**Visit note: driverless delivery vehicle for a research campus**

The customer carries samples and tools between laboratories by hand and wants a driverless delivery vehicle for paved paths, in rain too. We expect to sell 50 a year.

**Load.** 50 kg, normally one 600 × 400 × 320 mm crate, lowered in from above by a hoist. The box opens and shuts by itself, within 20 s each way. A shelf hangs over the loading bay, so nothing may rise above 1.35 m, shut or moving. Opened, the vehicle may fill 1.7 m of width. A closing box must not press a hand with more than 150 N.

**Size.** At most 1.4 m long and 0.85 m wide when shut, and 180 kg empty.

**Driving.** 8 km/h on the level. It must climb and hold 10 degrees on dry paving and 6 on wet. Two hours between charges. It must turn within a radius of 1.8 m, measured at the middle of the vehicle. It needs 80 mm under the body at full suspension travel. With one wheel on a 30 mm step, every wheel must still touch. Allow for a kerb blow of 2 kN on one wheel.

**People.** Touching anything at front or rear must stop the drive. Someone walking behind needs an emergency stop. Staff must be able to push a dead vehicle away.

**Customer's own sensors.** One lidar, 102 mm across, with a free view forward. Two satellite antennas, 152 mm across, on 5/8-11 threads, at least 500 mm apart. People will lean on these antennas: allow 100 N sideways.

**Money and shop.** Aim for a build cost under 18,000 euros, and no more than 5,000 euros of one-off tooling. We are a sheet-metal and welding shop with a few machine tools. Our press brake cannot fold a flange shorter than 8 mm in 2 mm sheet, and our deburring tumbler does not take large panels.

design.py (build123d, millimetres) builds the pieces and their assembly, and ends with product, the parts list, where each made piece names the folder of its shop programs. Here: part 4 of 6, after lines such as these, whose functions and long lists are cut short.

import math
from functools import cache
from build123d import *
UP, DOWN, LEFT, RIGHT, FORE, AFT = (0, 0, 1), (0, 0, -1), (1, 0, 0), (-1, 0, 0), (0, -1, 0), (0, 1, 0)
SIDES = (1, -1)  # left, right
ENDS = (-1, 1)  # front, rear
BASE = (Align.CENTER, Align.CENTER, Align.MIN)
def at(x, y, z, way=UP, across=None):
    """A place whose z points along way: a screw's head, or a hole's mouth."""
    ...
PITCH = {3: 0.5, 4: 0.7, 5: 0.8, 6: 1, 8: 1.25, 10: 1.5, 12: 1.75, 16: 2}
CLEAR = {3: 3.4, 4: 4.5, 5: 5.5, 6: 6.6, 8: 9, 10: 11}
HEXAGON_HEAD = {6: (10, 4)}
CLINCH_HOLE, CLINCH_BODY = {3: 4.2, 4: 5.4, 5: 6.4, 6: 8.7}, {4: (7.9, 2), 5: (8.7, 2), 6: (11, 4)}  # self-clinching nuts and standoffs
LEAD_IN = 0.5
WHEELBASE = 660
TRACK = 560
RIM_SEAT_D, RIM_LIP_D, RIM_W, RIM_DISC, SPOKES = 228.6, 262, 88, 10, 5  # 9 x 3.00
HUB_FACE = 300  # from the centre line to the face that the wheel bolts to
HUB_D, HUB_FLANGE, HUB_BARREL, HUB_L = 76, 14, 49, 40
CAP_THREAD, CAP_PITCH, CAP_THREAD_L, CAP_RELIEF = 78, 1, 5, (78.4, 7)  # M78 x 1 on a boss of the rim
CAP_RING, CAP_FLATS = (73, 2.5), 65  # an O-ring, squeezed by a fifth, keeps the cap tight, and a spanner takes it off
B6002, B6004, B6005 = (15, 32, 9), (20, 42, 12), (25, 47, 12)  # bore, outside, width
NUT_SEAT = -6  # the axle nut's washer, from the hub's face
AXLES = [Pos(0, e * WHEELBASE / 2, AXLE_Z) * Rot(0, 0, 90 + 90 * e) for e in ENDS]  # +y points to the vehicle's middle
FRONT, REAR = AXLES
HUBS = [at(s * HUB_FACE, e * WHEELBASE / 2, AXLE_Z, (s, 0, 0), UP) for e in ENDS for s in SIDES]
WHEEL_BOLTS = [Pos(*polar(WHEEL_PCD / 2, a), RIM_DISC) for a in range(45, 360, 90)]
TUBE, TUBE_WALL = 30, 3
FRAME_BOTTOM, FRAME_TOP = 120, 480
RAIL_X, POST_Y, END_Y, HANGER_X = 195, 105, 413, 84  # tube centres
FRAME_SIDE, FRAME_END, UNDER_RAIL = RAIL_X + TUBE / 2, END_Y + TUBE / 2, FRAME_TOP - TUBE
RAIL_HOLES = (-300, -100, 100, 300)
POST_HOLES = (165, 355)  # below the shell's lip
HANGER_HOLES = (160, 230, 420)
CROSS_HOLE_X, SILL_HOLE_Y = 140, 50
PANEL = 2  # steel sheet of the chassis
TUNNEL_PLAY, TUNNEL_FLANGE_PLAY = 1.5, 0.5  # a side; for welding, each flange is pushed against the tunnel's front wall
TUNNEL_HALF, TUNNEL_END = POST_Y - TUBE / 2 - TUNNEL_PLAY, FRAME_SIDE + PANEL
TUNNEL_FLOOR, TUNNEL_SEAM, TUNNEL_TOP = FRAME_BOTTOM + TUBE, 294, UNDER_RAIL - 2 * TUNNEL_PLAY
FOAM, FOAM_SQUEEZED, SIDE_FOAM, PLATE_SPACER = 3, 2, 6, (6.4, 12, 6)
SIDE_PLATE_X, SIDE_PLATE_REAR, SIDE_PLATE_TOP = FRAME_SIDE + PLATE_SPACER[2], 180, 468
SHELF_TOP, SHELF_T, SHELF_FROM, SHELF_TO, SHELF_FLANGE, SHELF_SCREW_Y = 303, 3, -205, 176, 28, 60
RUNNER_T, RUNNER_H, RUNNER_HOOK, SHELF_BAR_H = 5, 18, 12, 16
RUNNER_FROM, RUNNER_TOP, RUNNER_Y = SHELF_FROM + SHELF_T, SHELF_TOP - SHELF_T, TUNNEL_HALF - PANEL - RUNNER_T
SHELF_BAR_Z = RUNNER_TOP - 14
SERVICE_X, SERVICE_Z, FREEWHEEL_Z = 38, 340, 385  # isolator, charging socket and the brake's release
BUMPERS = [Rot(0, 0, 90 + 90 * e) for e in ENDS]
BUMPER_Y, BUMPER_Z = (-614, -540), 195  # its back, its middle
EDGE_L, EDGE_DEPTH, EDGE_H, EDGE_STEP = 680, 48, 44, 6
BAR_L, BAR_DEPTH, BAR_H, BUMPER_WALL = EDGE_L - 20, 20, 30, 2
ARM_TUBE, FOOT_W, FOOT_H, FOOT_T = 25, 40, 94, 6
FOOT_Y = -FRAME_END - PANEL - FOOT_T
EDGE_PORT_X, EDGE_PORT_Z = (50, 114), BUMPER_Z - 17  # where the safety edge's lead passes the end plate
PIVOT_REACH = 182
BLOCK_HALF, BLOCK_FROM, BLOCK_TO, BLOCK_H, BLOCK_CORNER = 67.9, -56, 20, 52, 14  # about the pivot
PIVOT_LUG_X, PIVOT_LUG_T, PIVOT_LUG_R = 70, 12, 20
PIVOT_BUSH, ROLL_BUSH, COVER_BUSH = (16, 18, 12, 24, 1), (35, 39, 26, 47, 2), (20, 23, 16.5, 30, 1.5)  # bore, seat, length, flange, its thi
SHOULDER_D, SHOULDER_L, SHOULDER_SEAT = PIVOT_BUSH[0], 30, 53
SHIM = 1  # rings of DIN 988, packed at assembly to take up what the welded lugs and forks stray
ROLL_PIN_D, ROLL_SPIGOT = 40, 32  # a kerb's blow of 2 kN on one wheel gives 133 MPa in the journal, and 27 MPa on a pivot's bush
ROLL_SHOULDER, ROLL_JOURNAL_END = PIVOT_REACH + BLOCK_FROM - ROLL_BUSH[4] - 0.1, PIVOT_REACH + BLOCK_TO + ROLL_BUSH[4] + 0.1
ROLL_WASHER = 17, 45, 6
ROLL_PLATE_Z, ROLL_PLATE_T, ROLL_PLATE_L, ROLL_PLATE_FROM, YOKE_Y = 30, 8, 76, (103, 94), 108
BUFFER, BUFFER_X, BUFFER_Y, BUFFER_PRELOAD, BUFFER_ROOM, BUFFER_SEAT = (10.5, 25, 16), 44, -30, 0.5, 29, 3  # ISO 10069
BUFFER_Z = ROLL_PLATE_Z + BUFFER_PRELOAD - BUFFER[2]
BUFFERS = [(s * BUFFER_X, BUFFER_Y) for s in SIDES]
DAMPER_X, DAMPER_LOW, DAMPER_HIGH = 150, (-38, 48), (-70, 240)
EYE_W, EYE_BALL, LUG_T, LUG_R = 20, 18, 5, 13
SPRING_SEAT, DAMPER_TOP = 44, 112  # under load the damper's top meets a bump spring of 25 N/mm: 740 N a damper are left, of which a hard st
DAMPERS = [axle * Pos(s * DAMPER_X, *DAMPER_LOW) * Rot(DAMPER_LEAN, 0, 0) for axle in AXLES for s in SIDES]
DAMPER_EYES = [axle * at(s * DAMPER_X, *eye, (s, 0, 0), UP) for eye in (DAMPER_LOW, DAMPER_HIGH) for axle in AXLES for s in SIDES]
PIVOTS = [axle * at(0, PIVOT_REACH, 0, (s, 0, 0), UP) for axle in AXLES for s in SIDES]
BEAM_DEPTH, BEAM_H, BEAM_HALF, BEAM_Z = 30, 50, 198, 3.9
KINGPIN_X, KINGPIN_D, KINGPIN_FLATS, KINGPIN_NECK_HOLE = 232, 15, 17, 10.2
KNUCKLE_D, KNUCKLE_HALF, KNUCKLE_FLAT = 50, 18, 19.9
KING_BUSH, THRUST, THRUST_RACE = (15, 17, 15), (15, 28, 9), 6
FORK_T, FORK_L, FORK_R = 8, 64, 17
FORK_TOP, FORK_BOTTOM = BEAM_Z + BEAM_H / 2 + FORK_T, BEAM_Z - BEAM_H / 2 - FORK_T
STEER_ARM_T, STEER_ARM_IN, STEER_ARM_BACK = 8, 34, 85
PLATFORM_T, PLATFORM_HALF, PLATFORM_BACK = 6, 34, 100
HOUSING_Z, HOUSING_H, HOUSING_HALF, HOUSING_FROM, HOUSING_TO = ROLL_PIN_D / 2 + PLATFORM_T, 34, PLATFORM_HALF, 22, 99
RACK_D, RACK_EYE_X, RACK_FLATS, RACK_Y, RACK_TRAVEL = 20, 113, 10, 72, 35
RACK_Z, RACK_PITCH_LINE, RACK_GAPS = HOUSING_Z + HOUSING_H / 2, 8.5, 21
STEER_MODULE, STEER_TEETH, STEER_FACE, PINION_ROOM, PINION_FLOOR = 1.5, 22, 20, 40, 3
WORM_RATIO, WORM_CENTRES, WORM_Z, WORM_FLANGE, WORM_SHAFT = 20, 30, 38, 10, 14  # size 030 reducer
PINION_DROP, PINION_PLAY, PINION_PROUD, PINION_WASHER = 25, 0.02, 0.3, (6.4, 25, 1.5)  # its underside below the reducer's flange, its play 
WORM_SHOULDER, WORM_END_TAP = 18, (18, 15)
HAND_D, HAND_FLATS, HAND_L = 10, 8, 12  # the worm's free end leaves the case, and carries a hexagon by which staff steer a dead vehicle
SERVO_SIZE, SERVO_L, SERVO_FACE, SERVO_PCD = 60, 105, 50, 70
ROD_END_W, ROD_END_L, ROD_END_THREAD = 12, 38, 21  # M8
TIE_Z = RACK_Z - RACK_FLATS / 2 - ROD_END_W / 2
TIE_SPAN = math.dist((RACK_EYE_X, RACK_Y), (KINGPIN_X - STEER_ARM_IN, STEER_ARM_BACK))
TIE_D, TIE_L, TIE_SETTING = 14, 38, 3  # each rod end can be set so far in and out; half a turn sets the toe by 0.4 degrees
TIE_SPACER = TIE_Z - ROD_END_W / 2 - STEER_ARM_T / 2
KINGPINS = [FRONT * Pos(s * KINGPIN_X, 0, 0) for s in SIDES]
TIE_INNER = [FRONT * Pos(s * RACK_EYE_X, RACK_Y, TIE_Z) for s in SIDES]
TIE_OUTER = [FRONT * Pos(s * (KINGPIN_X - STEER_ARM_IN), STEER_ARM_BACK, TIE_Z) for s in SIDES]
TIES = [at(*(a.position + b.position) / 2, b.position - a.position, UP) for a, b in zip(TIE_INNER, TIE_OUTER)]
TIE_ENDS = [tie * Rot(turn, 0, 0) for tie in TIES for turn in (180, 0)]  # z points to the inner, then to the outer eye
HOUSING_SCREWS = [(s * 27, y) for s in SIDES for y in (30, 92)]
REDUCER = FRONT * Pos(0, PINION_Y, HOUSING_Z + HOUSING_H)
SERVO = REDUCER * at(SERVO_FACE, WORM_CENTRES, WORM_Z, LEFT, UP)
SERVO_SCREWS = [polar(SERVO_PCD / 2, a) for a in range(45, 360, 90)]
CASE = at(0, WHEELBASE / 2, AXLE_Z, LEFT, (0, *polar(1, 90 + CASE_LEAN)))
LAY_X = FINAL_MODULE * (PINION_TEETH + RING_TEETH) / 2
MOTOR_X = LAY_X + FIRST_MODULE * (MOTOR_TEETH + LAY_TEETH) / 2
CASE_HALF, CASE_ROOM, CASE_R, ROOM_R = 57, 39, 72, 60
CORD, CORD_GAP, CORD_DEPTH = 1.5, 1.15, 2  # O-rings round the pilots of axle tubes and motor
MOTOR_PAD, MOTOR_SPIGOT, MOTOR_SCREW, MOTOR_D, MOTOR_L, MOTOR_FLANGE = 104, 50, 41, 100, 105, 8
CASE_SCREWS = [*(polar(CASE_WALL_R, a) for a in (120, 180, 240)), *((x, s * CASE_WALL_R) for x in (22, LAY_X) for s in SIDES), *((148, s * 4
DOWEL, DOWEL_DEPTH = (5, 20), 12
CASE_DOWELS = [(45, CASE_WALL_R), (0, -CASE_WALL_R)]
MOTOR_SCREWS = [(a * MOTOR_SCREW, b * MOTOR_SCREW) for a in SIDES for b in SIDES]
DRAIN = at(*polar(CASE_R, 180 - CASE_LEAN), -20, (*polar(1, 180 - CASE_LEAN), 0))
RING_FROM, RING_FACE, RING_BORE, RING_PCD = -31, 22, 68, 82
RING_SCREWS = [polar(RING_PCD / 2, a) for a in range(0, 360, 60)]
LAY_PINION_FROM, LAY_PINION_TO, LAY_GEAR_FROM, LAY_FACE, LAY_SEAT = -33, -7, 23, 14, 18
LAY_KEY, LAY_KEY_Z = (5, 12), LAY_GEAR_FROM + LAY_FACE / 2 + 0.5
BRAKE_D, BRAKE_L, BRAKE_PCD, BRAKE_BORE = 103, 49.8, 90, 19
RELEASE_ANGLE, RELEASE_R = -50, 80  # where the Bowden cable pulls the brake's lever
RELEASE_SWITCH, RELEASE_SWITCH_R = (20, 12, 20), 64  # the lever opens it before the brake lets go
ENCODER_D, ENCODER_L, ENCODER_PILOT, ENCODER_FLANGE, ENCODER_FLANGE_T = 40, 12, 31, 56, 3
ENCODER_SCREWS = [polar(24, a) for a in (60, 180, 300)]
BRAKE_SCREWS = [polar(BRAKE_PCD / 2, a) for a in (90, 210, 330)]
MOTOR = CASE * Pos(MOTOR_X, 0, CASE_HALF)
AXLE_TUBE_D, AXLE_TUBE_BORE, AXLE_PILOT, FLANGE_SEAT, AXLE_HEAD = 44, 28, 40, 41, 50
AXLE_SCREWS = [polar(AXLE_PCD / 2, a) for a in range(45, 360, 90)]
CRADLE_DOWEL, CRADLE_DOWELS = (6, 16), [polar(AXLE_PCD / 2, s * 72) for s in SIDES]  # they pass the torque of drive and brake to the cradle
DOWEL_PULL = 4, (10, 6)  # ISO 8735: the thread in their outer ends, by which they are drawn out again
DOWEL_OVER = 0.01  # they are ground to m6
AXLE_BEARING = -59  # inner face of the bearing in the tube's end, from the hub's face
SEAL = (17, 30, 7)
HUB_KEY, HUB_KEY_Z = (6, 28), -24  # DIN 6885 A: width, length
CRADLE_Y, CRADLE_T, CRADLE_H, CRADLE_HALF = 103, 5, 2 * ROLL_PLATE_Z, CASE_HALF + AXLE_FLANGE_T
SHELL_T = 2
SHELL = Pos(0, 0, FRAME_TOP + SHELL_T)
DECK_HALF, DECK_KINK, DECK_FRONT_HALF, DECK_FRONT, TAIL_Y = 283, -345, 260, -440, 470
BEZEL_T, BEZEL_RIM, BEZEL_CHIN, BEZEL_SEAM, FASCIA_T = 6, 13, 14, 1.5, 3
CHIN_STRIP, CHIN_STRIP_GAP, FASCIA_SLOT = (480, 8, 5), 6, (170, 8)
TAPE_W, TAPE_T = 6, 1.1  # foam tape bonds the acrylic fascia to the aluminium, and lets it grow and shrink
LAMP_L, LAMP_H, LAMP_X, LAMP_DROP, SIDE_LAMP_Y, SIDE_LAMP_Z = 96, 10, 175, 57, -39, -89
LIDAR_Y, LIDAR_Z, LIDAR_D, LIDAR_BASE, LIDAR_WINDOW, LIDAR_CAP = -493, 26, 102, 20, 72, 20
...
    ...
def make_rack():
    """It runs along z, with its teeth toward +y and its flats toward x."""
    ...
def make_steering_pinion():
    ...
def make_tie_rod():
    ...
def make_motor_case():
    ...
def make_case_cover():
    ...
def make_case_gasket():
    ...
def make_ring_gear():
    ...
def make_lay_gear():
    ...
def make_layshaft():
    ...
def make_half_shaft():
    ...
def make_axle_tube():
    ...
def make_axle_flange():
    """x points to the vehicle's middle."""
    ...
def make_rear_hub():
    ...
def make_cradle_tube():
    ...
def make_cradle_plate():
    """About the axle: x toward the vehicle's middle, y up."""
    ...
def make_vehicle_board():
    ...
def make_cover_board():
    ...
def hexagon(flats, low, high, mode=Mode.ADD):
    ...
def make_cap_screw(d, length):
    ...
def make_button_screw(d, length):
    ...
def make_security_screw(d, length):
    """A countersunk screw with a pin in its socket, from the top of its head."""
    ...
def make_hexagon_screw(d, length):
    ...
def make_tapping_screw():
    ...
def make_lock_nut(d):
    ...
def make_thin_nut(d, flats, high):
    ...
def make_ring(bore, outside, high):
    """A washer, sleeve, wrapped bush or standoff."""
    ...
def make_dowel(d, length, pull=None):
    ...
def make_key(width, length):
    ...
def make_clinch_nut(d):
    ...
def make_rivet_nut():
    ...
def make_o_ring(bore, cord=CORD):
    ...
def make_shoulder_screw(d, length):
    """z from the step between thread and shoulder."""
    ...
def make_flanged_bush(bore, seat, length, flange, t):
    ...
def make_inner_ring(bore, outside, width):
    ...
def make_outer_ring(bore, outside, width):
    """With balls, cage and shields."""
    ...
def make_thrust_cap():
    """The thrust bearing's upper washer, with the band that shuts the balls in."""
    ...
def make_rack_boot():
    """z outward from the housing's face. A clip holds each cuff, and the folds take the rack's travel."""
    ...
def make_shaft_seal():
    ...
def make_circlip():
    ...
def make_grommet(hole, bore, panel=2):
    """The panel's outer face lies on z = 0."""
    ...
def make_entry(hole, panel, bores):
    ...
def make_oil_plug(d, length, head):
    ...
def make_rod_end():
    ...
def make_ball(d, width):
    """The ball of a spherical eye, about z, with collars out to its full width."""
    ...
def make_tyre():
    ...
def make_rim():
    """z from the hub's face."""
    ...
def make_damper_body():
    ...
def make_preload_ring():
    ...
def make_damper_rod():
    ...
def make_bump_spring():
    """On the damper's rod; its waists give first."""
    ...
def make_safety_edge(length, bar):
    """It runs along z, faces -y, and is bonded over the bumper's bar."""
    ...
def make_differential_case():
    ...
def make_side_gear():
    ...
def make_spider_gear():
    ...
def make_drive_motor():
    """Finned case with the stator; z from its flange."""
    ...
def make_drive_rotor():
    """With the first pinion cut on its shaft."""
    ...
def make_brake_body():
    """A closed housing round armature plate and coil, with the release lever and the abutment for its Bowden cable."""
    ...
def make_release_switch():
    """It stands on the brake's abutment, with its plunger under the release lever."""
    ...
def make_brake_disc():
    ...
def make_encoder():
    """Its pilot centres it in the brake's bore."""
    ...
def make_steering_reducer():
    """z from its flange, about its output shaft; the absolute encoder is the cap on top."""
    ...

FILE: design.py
def make_worm_wheel():
    with BuildPart() as wheel:
        shaft((PINION_PROUD - PINION_DROP, [(WORM_SHAFT - PINION_PLAY, STEER_FACE - PINION_DROP), (WORM_SHOULDER, WORM_Z + 20)]))
        disc(43, WORM_Z - 10, WORM_Z + 10)
        key_seat(WORM_SHAFT, 5, 16, STEER_FACE / 2 - PINION_DROP)
        blind_holes(6, [at(0, 0, PINION_PROUD - PINION_DROP, DOWN)], *WORM_END_TAP)
    return wheel.part


def make_worm():
    """z from the servo's face."""
    with BuildPart() as worm:
        disc(16, -SERVO_FACE - 19.9, -1)
        disc(HAND_D, -SERVO_FACE - 26, -SERVO_FACE - 19)
        hexagon(HAND_FLATS, -SERVO_FACE - 26 - HAND_L, -SERVO_FACE - 26)
        disc(11, -22, 0, mode=Mode.SUBTRACT)
        block((0, 6.8), (-2, 2), (-22, 0), Mode.SUBTRACT)
    return worm.part


def make_steering_servo():
    with BuildPart() as servo:
        with BuildSketch():
            RectangleRounded(SERVO_SIZE, SERVO_SIZE, 3)
        extrude(amount=7)
        with BuildSketch(Plane.XY.offset(7)) as body:
            Rectangle(SERVO_SIZE, SERVO_SIZE)
            chamfer(body.vertices(), 18)
        extrude(amount=SERVO_L - 7)
        with Locations(*(at(SERVO_PLUG_X, 0, z, RIGHT) for z in SERVO_PLUGS)):
            Cylinder(PLUG_D / 2, 12, align=BASE)
        disc(29, 10, 65, mode=Mode.SUBTRACT)
        disc(11.04, 0, 72, mode=Mode.SUBTRACT)
        holes(CLEAR[5], SERVO_SCREWS, 7)
    return servo.part


def make_servo_rotor():
    with BuildPart() as rotor:
        disc(11, -22, 71)
        disc(28, 10.2, 64.8)
        block((0, 6.7), (-2, 2), (-20, -4))  # its key
    return rotor.part


def make_actuator():
    """About its rear pin, which lies along y; the rod points to +z, and the motor stands beside it at -x."""
    top = ACTUATOR_SHUT - 17
    with BuildPart() as case:
        with BuildSketch(Plane.XY.offset(14)):
            with Locations((-19, 0)):
                SlotCenterToCenter(38, 44)
        extrude(amount=30)
        block((-10, 10), (-10, 10), (0, 14))
        Cylinder(10, 20, rotation=(90, 0, 0))
        disc(34, 44, 102, -38)
        disc(33, 44, top)
        disc(36, top - 14, top)
        disc(20.3, 42, top, mode=Mode.SUBTRACT)
        holes(ACTUATOR_PIN, [at(0, 0, 0, AFT)], 20)
    return case.part


def make_actuator_rod():
    """About its front pin."""
    with BuildPart() as rod:
        shaft((44 - ACTUATOR_SHUT, [(20, 10)]))
        holes(ACTUATOR_PIN, [at(0, 0, 0, AFT)], 20)
    return rod.part


def latch_bar(size, start, end, mode=Mode.ADD):
    """A square bar on the axis of a latch's bolt."""
    block((start, end), (-size / 2, size / 2), ((LATCH[2] - size) / 2, (LATCH[2] + size) / 2), mode)


def make_latch():
    """It bears on z = 0, and its bolt points to +x."""
    with BuildPart() as latch:
        Box(*LATCH, align=BASE)
        Box(LATCH[0], *LATCH_FLANGE, align=BASE)
        latch_bar(LATCH_BOLT + 4.4, -3 - LATCH_STROKE, 0, Mode.SUBTRACT)
        latch_bar(LATCH_BOLT + 0.2, 0, LATCH[0], Mode.SUBTRACT)
        holes(CLEAR[4], LATCH_SCREWS)
    return latch.part


def make_latch_bolt():
    """As shot. The cover's stop comes down at a slant, and pushes it back by its end."""
    with BuildPart() as bolt:
        latch_bar(LATCH_BOLT, 0, LATCH[0] / 2 + LATCH_STROKE)
        chamfer(bolt.edges().group_by(Axis.X)[-1], 2 * LEAD_IN)
        latch_bar(LATCH_BOLT + 4, -3, 0)
    return bolt.part


def make_cover_button():
    with BuildPart() as button:
        turned([(0, -16), (4, -16), (4, 0), (6, 0), (6, 3), (4.5, 4), (4.5, 21), (3.5, 22), (0, 22)])
    return button.part


def make_lidar_base():
    with BuildPart() as base:
        shaft((0, [(LIDAR_D, LIDAR_BASE)]))
        holes(4, LIDAR_SCREWS, 9)
    return base.part


def make_lidar_window():
    with BuildPart() as window:
        disc(LIDAR_D - 2, 0, LIDAR_WINDOW)
    return window.part


def make_lidar_cap():
    with BuildPart() as cap:
        disc(LIDAR_D, 0, LIDAR_CAP)
        fillet(cap.edges().group_by(Axis.Z)[-1], 6)
    return cap.part


def make_gnss_antenna():
    """z from the post's shoulder. A seam runs between the dome and its rim."""
    r = GNSS_D / 2
    with BuildPart() as antenna:
        with BuildSketch(Plane.XZ):
            with BuildLine():
                Polyline((r - 9, 50), (r - 9, 47), (r - 7.5, 47), (r - 7.5, 49.5), (r - 3, 49), (r, 45), (r, 36), (r - 4, 32), (34, 20), (22, 10), (16, 0),
                         (GNSS_THREAD / 2, 0), (GNSS_THREAD / 2, GNSS_STUD + 3), (0, GNSS_STUD + 3), (0, 68))
                ThreePointArc((0, 68), (36, 63.5), (r - 9, 50))
            make_face()
        revolve(axis=Axis.Z)
        disc(11, GNSS_SOCKET[2], 28, *GNSS_SOCKET[:2])  # TNC
    return antenna.part


def make_rod_antenna():
    with BuildPart() as rod:
        turned([(0, -11), (3.175, -11), (3.175, 0), (5, 0), (5, 3), (ROD_D / 2, 3), (ROD_D / 2, 90), (4.5, ROD_H - 3), (3, ROD_H), (0, ROD_H)])
    return rod.part


def make_lamp():
    """Its flange bears on z = 0, behind the panel."""
    with BuildPart() as lamp:
        with BuildSketch():
            RectangleRounded(LAMP_L + 10, LAMP_H + 8, 3)
        extrude(amount=-7)
        with BuildSketch():
            SlotOverall(LAMP_L, LAMP_H)
        extrude(amount=6)
    return lamp.part


def make_battery():
    length, width, high = BATTERY
    with BuildPart() as pack:
        Box(length, width, high, align=BASE)
        fillet(pack.edges().filter_by(Axis.X), 6)
        block((-FRAME_SIDE + 4, FRAME_SIDE - 4), (-SILL_HOLE_Y - 14, SILL_HOLE_Y + 14), (0, BATTERY_FOOT))
        block((length / 2, length / 2 + 26), (-22, 22), (BATTERY_PLUG_Z - 20, BATTERY_PLUG_Z))  # plug and socket
        block((length / 2, length / 2 + 30), (-40, 40), BATTERY_HANDLE_Z)
        block((length / 2, length / 2 + 23), (-33, 33), BATTERY_HANDLE_Z, Mode.SUBTRACT)
        holes(CLEAR[6], [(s * RAIL_X, e * SILL_HOLE_Y) for s in SIDES for e in ENDS])
    return pack.part


def plugs(size, grid):
    for x, y in plug_spots(size, grid):
        disc(PLUG_D, size[2] - 7, size[2] + PLUG_H, x, y)


def make_unit(size, _, grid, fins=0):
    """An electrical unit on a base with two ears."""
    length, width, high = size
    with BuildPart() as unit:
        Box(length, width, high, align=BASE)
        fillet(unit.edges().filter_by(Axis.Z), 2)
        Box(length + 2 * EAR, width, EAR_T, align=BASE)
        if fins:
            with Locations((0, 0, high)):
                with GridLocations(0, width / (fins + 1), 1, fins):
                    Box(length, 4, 12, mode=Mode.SUBTRACT)
        plugs(size, grid)
        holes(CLEAR[4], ear_holes(size))
    return unit.part


def make_wall_unit(size, _, grid):
    with BuildPart() as unit:
        Box(*size, align=BASE)
        fillet(unit.edges().filter_by(Axis.Z), 4)
        plugs(size, grid)
        holes(4, [(s * WALL_UNIT_PITCH / 2, 0) for s in SIDES])
    return unit.part


def make_fan_frame():
    with BuildPart() as frame:
        with BuildSketch():
            RectangleRounded(FAN, FAN, 4)
            Circle(28.5, mode=Mode.SUBTRACT)
        extrude(amount=FAN_DEPTH)
        with PolarLocations(15, 3):
            Box(29, 3, 3, align=BASE)
        disc(31, 0, 3)
        disc(3, 3, 15)
        holes(3.3, FAN_SCREWS, 2 * FAN_DEPTH)
    return frame.part


def make_fan_rotor():
    with BuildPart() as rotor:
        disc(31, 3.5, FAN_DEPTH - 2)
        with PolarLocations(20, 7):
            with Locations((0, 0, 13)):
                Box(13, 1, 18, rotation=(40, 0, 0))
        disc(3.04, 3.5, 15, mode=Mode.SUBTRACT)
    return rotor.part


def make_panel_body(collar, high, deep):
    """A switch or socket for a 22.3 mm hole, with the panel's front on z = 0."""
    with BuildPart() as body:
        shaft((-deep, [(21, -13), (22, 0), (collar, high)]))
        disc(18.3, high - 7, high, mode=Mode.SUBTRACT)
    return body.part


def make_sonar():
    """For a 22.3 mm hole, with the panel's front on z = 0."""
    with BuildPart() as sonar:
        shaft((-SONAR_L, [(21, -13), (22, 0), (28, 3), (16, 4)]))
    return sonar.part


def make_stop_head():
    with BuildPart() as head:
        disc(40, 20, 39)
        fillet(head.edges().group_by(Axis.Z)[-1], 9)
        disc(18, 9, 20)
    return head.part


def make_isolator_key():
    with BuildPart() as key:
        disc(18.2, 4, 16)
        block((-17, 17), (-3, 3), (16, 32))
    return key.part


def make_freewheel_knob():
    with BuildPart() as knob:
        shaft((2, [(18.2, 14), (16, 22), (32, 34), (18, 36)]))
        block((-1, 1), (-4, 4), (20, 36), Mode.SUBTRACT)  # the lock's keyway
    return knob.part


# ---------------------------------------------------------------- places of the fasteners and of repeated pieces

def each(frames, places):
    return [frame * (place if isinstance(place, Location) else Pos(*place)) for frame in frames for place in places]


def lifted(places, z):
    return [place * Pos(0, 0, z) for place in places]


def turned_over(places, z):
    """The same axes, facing the other way, from z along them."""
    return [place * Pos(0, 0, z) * Rot(180, 0, 0) for place in places]


UPRIGHT = Rot(90, 0, 0)  # a flat piece's y becomes the height, and its z points forward
LENGTHWISE = at(0, 0, 0, LEFT, AFT)  # its x runs aft, its y up and its z to the left
QUARTERS = [(s, e) for e in ENDS for s in SIDES]
FRAME = {
    "Frame rail": [at(s * RAIL_X, 0, FRAME_TOP - TUBE / 2, AFT, UP) for s in SIDES],
    "End member": [at(0, e * END_Y, FRAME_TOP - TUBE / 2, LEFT, UP) for e in ENDS],
    "Cross member": [at(0, e * POST_Y, FRAME_BOTTOM + TUBE / 2, LEFT, DOWN) for e in ENDS],
    "Frame post": [at(s * RAIL_X, e * POST_Y, POST_MIDDLE, UP, (s, 0, 0)) for s, e in QUARTERS],
    "Sill": [at(s * RAIL_X, 0, FRAME_BOTTOM + TUBE / 2, AFT, UP) for s in SIDES],
    "Hanger": [at(s * HANGER_X, e * END_Y, HANGER_MIDDLE, UP, (0, e, 0)) for s, e in QUARTERS],
}
RIVET_TUBES, RIVET_NUTS = zip(*((f"{name}-{k}", tube * mouth) for name, tubes in FRAME.items() for k, tube in enumerate(tubes, 1) for mouth in rivet_mouths(FRAME_TUBES[name][1])))
FORKS = [pin * Rot(0, 0, 90 - 90 * s) for pin, s in zip(KINGPINS, SIDES)]
CASE_FACES = [CASE, CASE * Rot(180, 0, 0)]
LAY = CASE * Pos(LAY_X, 0, 0)
BRAKE = MOTOR * Pos(0, 0, MOTOR_L)
RELEASE = BRAKE * Rot(0, 0, RELEASE_ANGLE) * Pos(RELEASE_SWITCH_R, 0, 6)
LIDAR = SHELL * Pos(0, LIDAR_Y, LIDAR_Z)
PINION = REDUCER * Rot(0, 0, 90)
SERVICE = [at(x, FRAME_END + PANEL, z, AFT, LEFT) for x, z in ((SERVICE_X, SERVICE_Z), (-SERVICE_X, SERVICE_Z), (0, FREEWHEEL_Z))]
ENCODER = BRAKE * Pos(0, 0, BRAKE_L)
FLANGES = [hub * Pos(0, 0, CASE_HALF - HUB_FACE) * Rot(0, 0, 90 * s) for hub, s in zip(HUBS[2:], SIDES)]
RACK_SEATS = [FRONT * at(s * HOUSING_HALF, RACK_Y, RACK_Z, (s, 0, 0), FORE) for s in SIDES]
TIE_ROD_ENDS = lifted(TIE_ENDS, TIE_SPAN / 2)
ANTENNAS = [mast * Rot(0, 0, s * GNSS_TURN) for mast, s in zip(lifted(MASTS, GNSS_PLATE_T + GNSS_FOOT_H + GNSS_POST_H), SIDES)]
PACK = Pos(0, 0, TUNNEL_FLOOR + PANEL)
BOARD_POSTS = each([SHELF], board_screws(VEHICLE_BOARD)) + each([BAY], board_screws(COVER_BOARD))
STANDOFFS = lifted(BOARD_POSTS[:4], -SHELF_T) + lifted(BOARD_POSTS[4:], -PLINTH_T)
BUTTONS = [BOX * at(s * BUTTON_X, -BOX_END, BUTTON_Z, FORE) for s in SIDES]
CRADLE_SCREWS = [p for p in each(HUBS[2:], [(x, y, CRADLE_HALF - HUB_FACE) for x, y in AXLE_SCREWS]) if p.position.Y < WHEELBASE / 2]
TUBE_SCREWS = [p for p in each(HUBS[2:], [(x, y, CRADLE_HALF - HUB_FACE) for x, y in AXLE_SCREWS]) if p.position.Y > WHEELBASE / 2]
LUG_SIDES = [(0, 0, s * (EYE_W + LUG_T) / 2) for s in SIDES]


def lugs(axle, eye):
    return each([axle * at(s * DAMPER_X, *eye, LEFT, AFT) for s in SIDES], LUG_SIDES)


# Screws in tapped holes and the antennas go in with medium threadlocker, and those through the tub with sealant under their heads.
SCREWS = {  # name: standard, thread, length, and where each head bears
    "Wheel bolt": ("ISO4762", 8, 25, each(HUBS, WHEEL_BOLTS)),
    "Damper bolt": ("ISO4762", 8, 45, lifted(DAMPER_EYES, EYE_W / 2 + LUG_T)),
    "Inner tie bolt": ("ISO4762", 8, 35, lifted(TIE_INNER, ROD_END_W / 2 + RACK_FLATS)),
    "Outer tie bolt": ("ISO4762", 8, 55, lifted(TIE_OUTER, ROD_END_W / 2)),
    "Reducer screw": ("ISO4762", 6, 50, each([FRONT], [at(x, y, HOUSING_Z - PLATFORM_T, DOWN) for x, y in HOUSING_SCREWS])),
    "Pinion screw": ("ISO7380", 6, 12, turned_over([PINION], -PINION_DROP - PINION_WASHER[2])),
    "Servo screw": ("ISO4762", 5, 14, each([SERVO], [(x, y, 7) for x, y in SERVO_SCREWS])),
    "Ring screw": ("ISO4762", 6, 30, each([CASE], [at(x, y, RING_FROM, DOWN) for x, y in RING_SCREWS])),
    "Case screw": ("ISO4762", 5, 65, each([CASE], [at(x, y, -CASE_HALF, DOWN) for x, y in CASE_SCREWS])),
    "Motor screw": ("ISO4762", 6, 20, each([MOTOR], [(x, y, MOTOR_FLANGE) for x, y in MOTOR_SCREWS])),
    "Brake screw": ("ISO4762", 5, 60, each([BRAKE], [(x, y, BRAKE_L) for x, y in BRAKE_SCREWS])),
    "Encoder screw": ("ISO4762", 3, 8, each([ENCODER], [(x, y, ENCODER_FLANGE_T) for x, y in ENCODER_SCREWS])),
    "Tube screw": ("ISO4762", 8, 20, TUBE_SCREWS),
    "Cradle screw": ("ISO4762", 8, 25, lifted(CRADLE_SCREWS, CRADLE_T)),
    "Battery screw": ("ISO4762", 6, 20, each([PACK], [(s * RAIL_X, e * SILL_HOLE_Y, BATTERY_FOOT) for s, e in QUARTERS])),
    "Shelf screw": ("ISO7380", 6, 12, [at(SHELF_FROM, s * SHELF_SCREW_Y, SHELF_BAR_Z, RIGHT) for s in SIDES]),
    "Belly screw": ("ISO7380", 6, 16, [at(s * CROSS_HOLE_X, e * POST_Y, FRAME_BOTTOM - PANEL, DOWN) for s, e in QUARTERS]),
    "Side plate screw": ("ISO7380", 6, 20, [at(s * (SIDE_PLATE_X + PANEL), e * POST_Y, z, (s, 0, 0)) for s, e in QUARTERS for z in POST_HOLES]),
    "End plate screw": ("ISO7380", 6, 16, [at(s * HANGER_X, e * (FRAME_END + PANEL), HANGER_HOLES[2], (0, e, 0)) for s, e in QUARTERS]),
    "Bumper screw": ("ISO4762", 6, 20, each(BUMPERS, [at(s * HANGER_X, FOOT_Y, z, FORE) for s in SIDES for z in HANGER_HOLES[:2]])),
    "Shelf unit screw": ("ISO7380", 4, 8, lifted(each([SHELF], unit_screws(SHELF_UNITS)), EAR_T)),
    "Bay unit screw": ("ISO7380", 4, 8, lifted(each([BAY], unit_screws(BAY_UNITS)), EAR_T)),
    "Board screw": ("ISO4762", 3, 8, lifted(STANDOFFS, BOARD_LIFT + BOARD_T)),
    "Lidar screw": ("ISO4762", 4, 12, each([LIDAR], [at(x, y, -PEDESTAL_WALL, DOWN) for x, y in LIDAR_SCREWS])),
    "Deck screw": ("ISO4762", 6, 20, each([SHELL], [(s * RAIL_X, y, SLOT_FLOOR) for s in SIDES for y in RAIL_HOLES])),
    "Plinth bolt": ("ISO7380", 8, 12, each([BAY], PLINTH_BOLTS)),
    "Bay foot screw": ("ISO7380", 5, 8, each([BAY], bay_screws(BAY_FOOT_X, BAY_T))),
    "Bay corner screw": ("ISO7380", 4, 8, each([BAY], corner_screws(-1) + corner_screws(1))),
    "Wall unit screw": ("ISO7380", 4, 8, each(each([BAY], BAY_SIDES), wall_unit_screws())),
    "Tub screw": ("ISO7380", 5, 10, each([BAY], bay_screws(BAY_LEDGE_X, BAY_H + BOX_T))),
    "Hatch screw": ("ISO7380", 4, 10, each(each([BOX], HATCHES), [(x, y, FOAM_SQUEEZED + BOX_T) for x, y in HATCH_SCREWS])),
    "Box side screw": ("ISO7380", 4, 8, each([BOX], side_screws(SIDE_SCREWS))),
    "Floor screw": ("ISO4762", 5, 8, each([BOX], side_screws([(0, SIDE_MIDDLE_Z)]))),
    "Cover stop screw": ("ISO4017", 6, 20, turned_over(STOP_SCREWS, HEXAGON_HEAD[6][1] - COVER_STOP_GAP)),
    "Cover screw": ("security", 6, 12, each(COVER_HUBS, [(x, y, COVER_HUB_T) for x, y in COVER_HUB_SCREWS])),
    "Latch screw": ("ISO7380", 4, 6, each(each([BOX], LATCHES), [(x, y, LATCH_FLANGE[1]) for x, y in LATCH_SCREWS])),
    "Crossbar screw": ("ISO4762", 6, 12, each([CROSSBAR], [at(x, -CROSSBAR_T, CROSSBAR_SCREWS_Z, FORE) for x in CROSSBAR_SCREWS_X])),
    "Bracket screw": ("ISO7380", 5, 8, each([CROSSBAR], BRACKET_SCREWS)),
    "Antenna plate screw": ("ISO7380", 4, 8, each(MASTS, [(x, y, GNSS_PLATE_T) for x, y in GNSS_SCREWS])),
    "Post screw": ("ISO7380", 8, 35, turned_over(MASTS, -CROSSBAR_T)),
}
PINS = {  # shoulder screws: diameter and length of the shoulder, and where that ends
    "Pivot screw": (SHOULDER_D, SHOULDER_L, lifted(PIVOTS, SHOULDER_SEAT)),
    "Actuator bolt": (ACTUATOR_PIN, ACTUATOR_PIN_L, lifted(COVER_PINS[::2], CRANK_GAP / 2 + ANCHOR_T - ACTUATOR_PIN_L)),
    "Crank bolt": (ACTUATOR_PIN, ACTUATOR_PIN_L, lifted(COVER_PINS[1::2], CRANK_W / 2 - ACTUATOR_PIN_L)),
}
FAN_SCREW_PLACES = each(each([BAY], FANS), [at(x, y, -BAY_T - COWL_FLANGE_T * (y > 0), DOWN) for x, y in FAN_SCREWS])  # the upper ones hold the cowls too

NUTS = {  # name: thread, and where each bears
    "Axle nut": (16, lifted(HUBS, NUT_SEAT + 3)),
    "Roll nut": (16, [axle * at(0, ROLL_JOURNAL_END + ROLL_WASHER[2], 0, AFT) for axle in AXLES]),
    "Kingpin nut": (10, turned_over(KINGPINS, FORK_BOTTOM)),
    "Damper nut": (8, turned_over(DAMPER_EYES, -EYE_W / 2 - LUG_T)),
    "Inner tie nut": (8, turned_over(TIE_INNER, -ROD_END_W / 2)),
    "Outer tie nut": (8, turned_over(TIE_OUTER, -TIE_Z - STEER_ARM_T / 2)),
    "Actuator nut": (6, turned_over(PINS["Actuator bolt"][-1], 0)),
    "Crank nut": (6, turned_over(PINS["Crank bolt"][-1], 0)),
}
CLINCHES = {  # name: the sheet that they are pressed into, thread, and where each bears
    "Shelf clinch nut": ("Shelf", 4, turned_over(SCREWS["Shelf unit screw"][-1], -EAR_T - SHELF_T)),
    "Foot clinch nut": ("Plinth", 5, turned_over(SCREWS["Bay foot screw"][-1], -BAY_T - PLINTH_T)),
    "Unit clinch nut": ("Plinth", 4, turned_over(SCREWS["Bay unit screw"][-1], -EAR_T - PLINTH_T)),
    "Nose clinch nut": ("Bay nose", 4, turned_over(each([BAY], corner_screws(-1)), -2 * BAY_T)),
    "Back clinch nut": ("Bay back", 4, turned_over(each([BAY], corner_screws(1)), -2 * BAY_T)),
    "Ledge clinch nut": ("Bay side", 5, turned_over(SCREWS["Tub screw"][-1], -BOX_T - TUB_SPACER[2] - BAY_T)),
    "Tub clinch nut": ("Box tub", 4, turned_over(each([BOX], side_screws(SIDE_SCREWS[6:])), -2 * BOX_T)),
    "Hatch clinch nut": ("Box tub", 4, turned_over(SCREWS["Hatch screw"][-1], -FOAM_SQUEEZED - 2 * BOX_T)),
    "Side clinch nut": ("Cargo floor", 4, turned_over(each([BOX], side_screws(SIDE_SCREWS[:6])), -2 * BOX_T)),
    "Floor clinch nut": ("Cargo floor", 5, turned_over(SCREWS["Floor screw"][-1], -2 * BOX_T)),
    "Latch clinch nut": ("Cargo floor", 4, turned_over(SCREWS["Latch screw"][-1], -LATCH_FLANGE[1] - BOX_T)),
    "Front clinch nut": ("Box front", 6, turned_over(SCREWS["Crossbar screw"][-1], -CROSSBAR_T - BOX_END_T)),
    "Bracket clinch nut": ("Crossbar bracket", 5, turned_over(SCREWS["Bracket screw"][-1], -CROSSBAR_T - BRACKET_T)),
    "Antenna clinch nut": ("Crossbar", 4, turned_over(SCREWS["Antenna plate screw"][-1], -GNSS_PLATE_T - CROSSBAR_T)),
}
FASTENERS = {name: row[-1] for name, row in (SCREWS | PINS | NUTS | CLINCHES).items()}


def copies(piece, places):
    return [place * piece for place in places]


def screws(name):
    if name in PINS:
        return copies(make_shoulder_screw(*PINS[name][:2]), FASTENERS[name])
    standard, d, length, places = SCREWS[name]
    return copies({"ISO4762": make_cap_screw, "ISO7380": make_button_screw, "ISO4017": make_hexagon_screw, "security": make_security_screw}[standard](d, length), places)


def entries(name):
    hole, panel, place, bores = ENTRIES[name]
    return [place * make_entry(hole, panel, bores)]


def nuts(name):
    return copies(make_lock_nut(NUTS[name][0]) if name in NUTS else make_clinch_nut(CLINCHES[name][1]), FASTENERS[name])


# ---------------------------------------------------------------- words for the list of pieces and the order of assembly

def made(material, finish, *names, **words):
    return {name: {"folder": name.lower().replace(" ", "_"), "material": material, "finish": finish, **words} for name in names}


def bought(title, material, finish, grams, *threads, **words):
    return {"bought": title, "material": material, "finish": finish, "grams": grams, **({"threads": list(threads)} if threads else {}), **words}


def thread(d, pitch, start, end, x=0, y=0, male=False):
    return {"male": male, "d": d, "pitch": pitch, "from": [x, y, start], "to": [x, y, end]}


def tapped(d, points, start, end):
    return [thread(d, PITCH[d], start, end, x, y) for x, y in points]


def these(name, *numbers):
    return [f"{name}-{k}" for k in numbers]


def every(name, count=None):
    return these(name, *range(1, 1 + (count or len(FASTENERS[name]))))


def one(*names):
    return [f"{name}-1" for name in names]


def nth(k, *names):
    return [f"{name}-{k}" for name in names]


def joined(how, first, second):
    """Joins two lists of copies in step; each of the shorter list takes an equal share of the longer."""
    count = max(len(first), len(second))
    return [[first[k * len(first) // count], second[k * len(second) // count], how] for k in range(count)]


def point(place, x=0, y=0, z=0):
    return [round(v, 3) + 0 for v in (place * Pos(x, y, z)).position]


def way(place, sign=1):
    return [round(sign * v, 6) + 0 for v in Plane(place).z_dir]


def put(names, source=None, travel=60, then=None):
    """The copies come from source; then is a move before that one, counted outward."""
    if then:
        return {"put": names, "path": [[travel * v for v in source], list(then)]}
    return {"put": names, **({"from": list(source), "travel": travel} if source else {})}


def fit(name, numbers=None, places=None, travel=None, then=None):
    """Brings screws, nuts and the like in along their own axes, those that share a direction in one step."""
    places = places or FASTENERS[name]
    steps = {}
    for k in numbers or range(1, len(places) + 1):
        steps.setdefault(tuple(way(places[k - 1])), []).append(f"{name}-{k}")
    return [put(names, source, travel or (SCREWS[name][2] + 5 if name in SCREWS else 30), then) for source, names in steps.items()]


def group(name, steps, source, travel, then=None):
    return [{"group": name, "steps": steps}, put([f"@{name}"], source, travel, then)]


def hinge(name, on, place, span=None, moves=None, **words):
    return {"name": name, "type": "hinge", "on": on, "moves": moves or name, "at": point(place), "axis": way(place), **({"range": span} if span else {}), **words}


def slide(name, on, place, span, **words):
    return {**hinge(name, on, place, span, **words), "type": "slide"}


def ball(name, on, place, span):
    return {**hinge(name, on, place, span), "type": "ball"}


def on(body, *corners):
    return [(*corner, body) for corner in corners]


def leads(frame, unit):
    """For a unit or board: the two first corners of the cable from one of its plugs, which rises to height over the mounting face."""
    size, place, sockets = unit
    spots, top = (sockets, BOARD_T + 2 + BOARD_LIFT - (SHELF_T if frame is SHELF else PLINTH_T)) if len(size) == 2 else (plug_spots(size, sockets), size[2] + PLUG_H)
    return lambda plug, height: [point(frame * place, *spots[plug], z) for z in (top, height)]


def cable(d, *corners, radius=None, finish="black rubber"):
    """Straight runs between corners, which are rounded; a corner lies on the frame unless it names another body."""
    spots, owners = [Vector(*corner[:3]) for corner in corners], [(*corner, "frame")[3] for corner in corners]
    runs = [b - a for a, b in zip(spots, spots[1:])]
    turns = [0, *(math.tan(math.radians(u.get_angle(v)) / 2) for u, v in zip(runs, runs[1:])), 0]
    radii = [min(radius or 4 * d, *((runs[j].length - 0.5) / (turns[j] + turns[j + 1] + 1e-9) for j in (k - 1, k) if 0 <= j < len(runs))) for k in range(len(spots))]
    through = []
    for k, run in enumerate(runs):
        along = run.normalized()
        for j, sign in ((k, 1), (k + 1, -1)):
            if turns[j] > 0.01 or j == k or j == len(runs):
                through.append([owners[j], point(Pos(spots[j] + along * sign * radii[j] * turns[j])), [round(v, 4) + 0 for v in along]])
    return {"d": d, "finish": finish, "through": through}


if __name__ == "__main__":
    hub_bearings = each(HUBS[:2], [(0, 0, -HUB_L), (0, 0, NUT_SEAT - B6004[2])]) + lifted(HUBS[2:], AXLE_BEARING)
    lay_bearings = each([LAY, LAY * Rot(180, 0, 0)], [(0, 0, CASE_ROOM)])
    bumpers = [end * at(0, y, BUMPER_Z, LEFT, DOWN) for end, y in zip(BUMPERS, BUMPER_Y)]
    bumper_arms = [end * at(s * HANGER_X, (FOOT_Y + y) / 2, BUMPER_Z, AFT, UP) for end, y in zip(BUMPERS, BUMPER_Y) for s in SIDES]
    assembly = Compound(children=[
        *copies(make_frame_rail(), FRAME["Frame rail"]),  # Frame rail
        *copies(make_end_member(), FRAME["End member"]),  # End member
        *copies(make_cross_member(), FRAME["Cross member"]),  # Cross member
        *copies(make_frame_post(), FRAME["Frame post"]),  # Frame post
        *copies(make_sill(), FRAME["Sill"]),  # Sill
        *copies(make_hanger(), FRAME["Hanger"]),  # Hanger
        *copies(make_rivet_nut(), RIVET_NUTS),  # Rivet nut
        *copies(make_pivot_lug(), [axle * at(s * (PIVOT_LUG_X + PIVOT_LUG_T / 2), PIVOT_REACH, 0, LEFT, AFT) for axle in AXLES for s in SIDES]),  # Pivot lug
        *copies(make_upper_lug(), lugs(FRONT, DAMPER_HIGH) + lugs(REAR, DAMPER_HIGH)),  # Upper lug
        Pos(0, 0, TUNNEL_FLOOR) * make_battery_tray(),  # Battery tray-1
        Pos(0, 0, TUNNEL_TOP) * make_electrical_box(),  # Electrical box-1
        *copies(make_tunnel_flange(), each([LENGTHWISE], [(TUNNEL_FLANGE_PLAY, 0, x) for x in (FRAME_SIDE, -TUNNEL_END)])),  # Tunnel flange
        *copies(make_shelf_runner(), [Pos(0, e * (RUNNER_Y + RUNNER_T / 2), RUNNER_TOP) * UPRIGHT for e in ENDS]),  # Shelf runner
        Pos(RUNNER_FROM, 0, SHELF_BAR_Z) * LENGTHWISE * make_shelf_bar(),  # Shelf bar-1
        SHELF * make_shelf(),  # Shelf-1
        Pos(0, 0, FRAME_BOTTOM - PANEL) * make_belly_plate(),  # Belly plate-1
        *copies(make_side_plate(), each([LENGTHWISE], [(0, 0, SIDE_PLATE_X), (0, 0, -SIDE_PLATE_X - PANEL)])),  # Side plate
        *copies(make_side_gasket(), each([LENGTHWISE], [(0, 0, SIDE_PLATE_X - SIDE_FOAM), (0, 0, -SIDE_PLATE_X)])),  # Side gasket
        *copies(make_ring(*PLATE_SPACER), turned_over(FASTENERS["Side plate screw"], -PANEL)),  # Plate spacer
        Pos(0, -FRAME_END, 0) * make_front_plate(),  # Front plate-1
        Pos(0, FRAME_END, 0) * Rot(0, 0, 180) * make_rear_plate(),  # Rear plate-1
        *copies(make_bumper_bar(), each(bumpers, [(0, -BAR_DEPTH / 2, 0)])),  # Bumper bar
        *copies(make_bumper_arm(), bumper_arms[:2]),  # Bumper arm
        *copies(make_rear_bumper_arm(), bumper_arms[2:]),  # Rear bumper arm
        *copies(make_bumper_foot(), each(BUMPERS, [Pos(s * HANGER_X, FOOT_Y + FOOT_T, BUMPER_Z) * UPRIGHT for s in SIDES])),  # Bumper foot
        *copies(make_safety_edge(EDGE_L, BAR_L), bumpers),  # Safety edge

        *copies(make_swing_block(), each(AXLES, [(0, PIVOT_REACH, 0)])),  # Swing block
        *copies(make_flanged_bush(*PIVOT_BUSH), turned_over(PIVOTS, PIVOT_LUG_X)),  # Pivot bush
        *copies(make_ring(SHOULDER_D + 0.1, 22, SHIM), lifted(PIVOTS, BLOCK_HALF)),  # Pivot shim
        *screws("Pivot screw"),  # Pivot screw
        *copies(make_flanged_bush(*ROLL_BUSH), each(AXLES, [at(0, PIVOT_REACH + BLOCK_FROM, 0, FORE), at(0, PIVOT_REACH + BLOCK_TO, 0, AFT)])),  # Roll bush
        FRONT * at(0, 0, 0, AFT, UP) * make_front_roll_pin(),  # Front roll pin-1
        REAR * at(0, 0, 0, AFT, UP) * make_rear_roll_pin(),  # Rear roll pin-1
        FRONT * Pos(0, YOKE_Y + ROLL_PLATE_T, 0) * UPRIGHT * make_roll_yoke(),  # Roll yoke-1
        *copies(make_roll_plate(), [axle * Pos(0, y, ROLL_PLATE_Z) for axle, y in zip(AXLES, ROLL_PLATE_FROM)]),  # Roll plate
        *copies(make_ring(*BUFFER), each(AXLES, [(x, PIVOT_REACH + y, BUFFER_Z) for x, y in BUFFERS])),  # Roll buffer
        *copies(make_ring(*ROLL_WASHER), each(AXLES, [at(0, ROLL_JOURNAL_END, 0, AFT)])),  # Roll washer
        *copies(make_ring(17, 30, 3), lifted(HUBS, NUT_SEAT)),  # Washer
        *copies(make_damper_body(), DAMPERS),  # Damper body
        *copies(make_damper_rod(), DAMPERS),  # Damper rod
        *copies(make_bump_spring(), DAMPERS),  # Bump spring
        *copies(make_preload_ring(), DAMPERS),  # Preload ring
        *copies(make_ball(EYE_BALL, EYE_W), DAMPER_EYES),  # Damper ball
        *copies(make_spring(), lifted(DAMPERS, SPRING_SEAT)),  # Spring

        FRONT * at(0, 0, BEAM_Z, LEFT, UP) * make_front_beam(),  # Front beam-1
        *copies(make_upper_fork(), lifted(FORKS, FORK_TOP - FORK_T)),  # Upper fork
        *copies(make_lower_fork(), lifted(FORKS, FORK_BOTTOM)),  # Lower fork
        FRONT * Pos(0, 0, ROLL_PIN_D / 2) * make_platform(),  # Platform-1
        *copies(make_front_lug(), lugs(FRONT, DAMPER_LOW)),  # Front lug
        *copies(make_knuckle(), HUBS[:2]),  # Knuckle
        *copies(make_steering_arm(), [pin * Rot(0, 90 - 90 * s, 0) for pin, s in zip(KINGPINS, SIDES)]),  # Steering arm
        *copies(make_ring(*KING_BUSH), each(KINGPINS, [(0, 0, -KNUCKLE_FLAT + 0.5), (0, 0, KNUCKLE_FLAT - 0.5 - KING_BUSH[2])])),  # Kingpin bush
        *copies(make_ring(THRUST[0] + 1, THRUST[1], THRUST_RACE), lifted(KINGPINS, KNUCKLE_FLAT)),  # Thrust bearing race
        *copies(make_thrust_cap(), lifted(KINGPINS, KNUCKLE_FLAT)),  # Thrust bearing washer
        *copies(make_ring(KINGPIN_D + 0.1, 21, SHIM), lifted(KINGPINS, FORK_BOTTOM + FORK_T)),  # Kingpin shim
        *copies(make_kingpin(), KINGPINS),  # Kingpin
        *copies(make_front_hub(), HUBS[:2]),  # Front hub
        *copies(make_hub_spacer(), lifted(HUBS[:2], B6004[2] - HUB_L)),  # Hub spacer
        *copies(make_inner_ring(*B6004), hub_bearings),  # Wheel bearing inner
        *copies(make_outer_ring(*B6004), hub_bearings),  # Wheel bearing outer
        FRONT * Pos(0, 0, HOUSING_Z) * make_rack_housing(),  # Rack housing-1
        *copies(make_rack_bush(), RACK_SEATS),  # Rack bush
        *copies(make_rack_boot(), RACK_SEATS),  # Rack boot
        FRONT * at(0, RACK_Y, RACK_Z, LEFT, UP) * make_rack(),  # Rack-1
        PINION * Pos(0, 0, -PINION_DROP) * make_steering_pinion(),  # Steering pinion-1
        PINION * key_place(WORM_SHAFT, 5, STEER_FACE / 2 - PINION_DROP) * make_key(5, 16),  # Pinion key-1
        *copies(make_ring(*PINION_WASHER), turned_over([PINION], -PINION_DROP)),  # Pinion washer
        REDUCER * make_steering_reducer(),  # Steering reducer-1
        PINION * make_worm_wheel(),  # Worm wheel-1
        SERVO * make_worm(),  # Worm-1
        SERVO * make_steering_servo(),  # Steering servo-1
        SERVO * make_servo_rotor(),  # Servo rotor-1
        *copies(make_tie_rod(), TIES),  # Tie rod
        *copies(make_rod_end(), TIE_ROD_ENDS),  # Rod end
        *copies(make_ball(15.88, ROD_END_W), TIE_INNER + TIE_OUTER),  # Rod end ball
        *copies(make_thin_nut(8, 13, 4), lifted(TIE_ENDS, TIE_L / 2)),  # Jam nut
        *copies(make_ring(8.4, 16, TIE_SPACER), lifted(TIE_OUTER, STEER_ARM_T / 2 - TIE_Z)),  # Tie spacer

        CASE * make_motor_case(),  # Motor case-1
        CASE * make_case_cover(),  # Case cover-1
        CASE * make_case_gasket(),  # Case gasket-1
        *copies(make_dowel(*DOWEL), each([CASE], [(x, y, -DOWEL[1] / 2) for x, y in CASE_DOWELS])),  # Case dowel
        CASE * at(MOTOR_X, 0, -CASE_HALF, DOWN) * make_oil_plug(10, 8, 12),  # Breather-1
        CASE * DRAIN * Pos(0, 0, -0.5) * make_oil_plug(8, 8, 0),  # Drain plug-1
        CASE * make_differential_case(),  # Differential case-1
        *copies(make_side_gear(), lifted(HUBS[2:], -HUB_FACE)),  # Side gear
        *copies(make_spider_gear(), [CASE * at(0, 0, 0, (s, 0, 0)) for s in SIDES]),  # Spider gear
        CASE * Pos(0, 0, RING_FROM) * make_ring_gear(),  # Ring gear-1
        *copies(make_inner_ring(*B6005), lifted(CASE_FACES, CASE_ROOM)),  # Differential bearing inner
        *copies(make_outer_ring(*B6005), lifted(CASE_FACES, CASE_ROOM)),  # Differential bearing outer
        LAY * make_layshaft(),  # Layshaft-1
        LAY * Pos(0, 0, LAY_GEAR_FROM) * make_lay_gear(),  # Lay gear-1
        LAY * key_place(LAY_SEAT, LAY_KEY[0], LAY_KEY_Z) * make_key(*LAY_KEY),  # Lay key-1
        *copies(make_inner_ring(*B6002), lay_bearings),  # Layshaft bearing inner
        *copies(make_outer_ring(*B6002), lay_bearings),  # Layshaft bearing outer
        MOTOR * Pos(0, 0, -CORD_DEPTH / 2) * make_o_ring(MOTOR_SPIGOT),  # Motor O-ring-1
        MOTOR * make_drive_motor(),  # Drive motor-1
        MOTOR * make_drive_rotor(),  # Drive rotor-1
        BRAKE * make_brake_body(),  # Brake body-1
        BRAKE * make_brake_disc(),  # Brake disc-1
        RELEASE * make_release_switch(),  # Release switch-1
        ENCODER * make_encoder(),  # Encoder-1
        *copies(make_axle_tube(), HUBS[2:]),  # Axle tube
        *copies(make_o_ring(AXLE_PILOT), lifted(CASE_FACES, CASE_HALF - CORD_DEPTH / 2)),  # Tube O-ring
        *copies(make_axle_flange(), FLANGES),  # Axle flange
        *copies(make_rear_lug(), lugs(REAR, DAMPER_LOW)),  # Rear lug
        *copies(make_shaft_seal(), turned_over(HUBS[2:], TUBE_START + SEAL[2] + 0.5)),  # Shaft seal
        *copies(make_half_shaft(), HUBS[2:]),  # Half shaft
        *copies(make_circlip(), lifted(HUBS[2:], CIRCLIP_AT + 0.05)),  # Circlip
        *copies(make_key(*HUB_KEY), each(HUBS[2:], [key_place(B6004[0], HUB_KEY[0], HUB_KEY_Z)])),  # Hub key
        *copies(make_rear_hub(), HUBS[2:]),  # Rear hub
        REAR * at(0, CRADLE_Y, 0, LEFT, UP) * make_cradle_tube(),  # Cradle tube-1
        *copies(make_cradle_plate(), [REAR * at(s * (CRADLE_HALF + CRADLE_T / 2), 0, 0, LEFT, AFT) for s in SIDES]),  # Cradle plate
        *copies(make_dowel(CRADLE_DOWEL[0] + DOWEL_OVER, CRADLE_DOWEL[1], DOWEL_PULL), each(FLANGES, [(x, y, LEAD_IN) for x, y in CRADLE_DOWELS])),  # Cradle dowel

        *copies(make_rim(), HUBS),  # Rim
        *copies(make_tyre(), lifted(HUBS, TRACK / 2 - HUB_FACE)),  # Tyre
        *copies(make_hub_cap(), lifted(HUBS, RIM_DISC)),  # Hub cap
        *copies(make_o_ring(*CAP_RING), lifted(HUBS, RIM_DISC + (CAP_THREAD_L + CAP_RELIEF[1]) / 2)),  # Cap O-ring

        PACK * make_battery(),  # Battery-1
        SHELF * DRIVE_CONTROLLER[1] * make_unit(*DRIVE_CONTROLLER, 8),  # Drive controller-1
        SHELF * CONVERTER_24[1] * make_unit(*CONVERTER_24, 6),  # Converter 24 V-1
        SHELF * CONVERTER_12[1] * make_unit(*CONVERTER_12, 6),  # Converter 12 V-1
        SHELF * CONTACTOR[1] * make_unit(*CONTACTOR),  # Contactor-1
        SHELF * FUSE_BOX[1] * make_unit(*FUSE_BOX),  # Fuse box-1
        SHELF * BUS_BAR[1] * make_unit(*BUS_BAR),  # Bus bar-1
        STANDOFFS[0] * Pos(*(-v for v in board_holes(VEHICLE_BOARD[0])[0]), BOARD_LIFT) * make_vehicle_board(),  # Vehicle board-1
        STANDOFFS[4] * Pos(*(-v for v in board_holes(COVER_BOARD[0])[0]), BOARD_LIFT) * make_cover_board(),  # Cover board-1

        *copies(make_ring(3, CLINCH_HOLE[3], BOARD_LIFT), STANDOFFS),  # Standoff
        SERVICE[0] * make_panel_body(44, 11, 42),  # Isolator-1
        SERVICE[0] * make_isolator_key(),  # Isolator key-1
        SERVICE[1] * make_panel_body(30, 9, 22),  # Charging socket-1
        SERVICE[2] * make_panel_body(28, 9, 30),  # Freewheel control-1
        SERVICE[2] * make_freewheel_knob(),  # Freewheel knob-1
        *copies(make_thin_nut(22, 26, 5), turned_over(SERVICE, -PANEL) + turned_over(each([BAY], [*STOPS, SOUNDER]), -BAY_T) + turned_over(each([SHELL], SONARS), -SHELL_T)),  # Panel nut
        *entries("Motor entry"),  # Motor entry
        *entries("Service entry"),  # Service entry
        *entries("Steering entry"),  # Steering entry
        *entries("Lamp entry"),  # Lamp entry
        *entries("Tail entry"),  # Tail entry
        *entries("Trunk entry"),  # Trunk entry
        *entries("Lidar entry"),  # Lidar entry
        *entries("Lid entry"),  # Lid entry
        *entries("Tub entry"),  # Tub entry
        *copies(make_entry(*LATCH_ENTRY), each([BOX], FLOOR_PORTS + TUB_PORTS)),  # Latch entry
        *entries("Harness grommet"),  # Harness grommet
        *copies(make_grommet(30, 24), each([CROSSBAR], BRACKET_PORTS)),  # Bay grommet
        *copies(make_grommet(12, 8), [end * at(x, -FRAME_END - PANEL, EDGE_PORT_Z, FORE) for end, x in zip(BUMPERS, EDGE_PORT_X)]),  # Small grommet

        SHELL * make_shell(),  # Shell-1
        *copies(make_cheek(), [SHELL * Location(cheek_plane(1)), SHELL * Location(cheek_plane(-1)) * Pos(0, 0, -SHELL_T)]),  # Cheek
        SHELL * Pos(0, TAIL_Y + SHELL_T, 0) * UPRIGHT * make_tail_panel(),  # Tail panel-1
        SHELL * FACE * Pos(0, 0, 0.04) * make_bezel(),  # Bezel-1
        SHELL * FACE * Pos(0, 0, 0.04) * make_chin(),  # Chin-1
        SHELL * FACE * Pos(0, chin_strip_y(), 0.04 + CHIN_STRIP[2] / 2) * make_chin_strip(),  # Chin strip-1
        SHELL * FACE * Pos(0, chin_strip_y(), 0.04 - TAPE_T) * make_chin_tape(),  # Chin tape-1
        SHELL * FACE * Pos(0, 0, 0.04 - TAPE_T) * make_fascia_tape(),  # Fascia tape-1
        SHELL * FACE * Pos(0, 0, 0.04 - TAPE_T - FASCIA_T) * make_fascia(),  # Fascia-1
        *copies(make_lamp(), each([SHELL], LAMPS)),  # Lamp
        *copies(make_sonar(), each([SHELL], SONARS)),  # Sonar
        SHELL * Pos(0, LIDAR_Y, 0) * make_lidar_pedestal(),  # Lidar pedestal-1
        LIDAR * make_lidar_base(),  # Lidar base-1
        LIDAR * Pos(0, 0, LIDAR_BASE) * make_lidar_window(),  # Lidar window-1
        LIDAR * Pos(0, 0, LIDAR_BASE + LIDAR_WINDOW) * make_lidar_cap(),  # Lidar cap-1
        *copies(make_tapping_screw(), each([SHELL], PEDESTAL_SCREWS) + FAN_SCREW_PLACES),  # Tapping screw
        *copies(make_deck_rail(), each([SHELL], [(s * RAIL_X, 0) for s in SIDES])),  # Deck rail
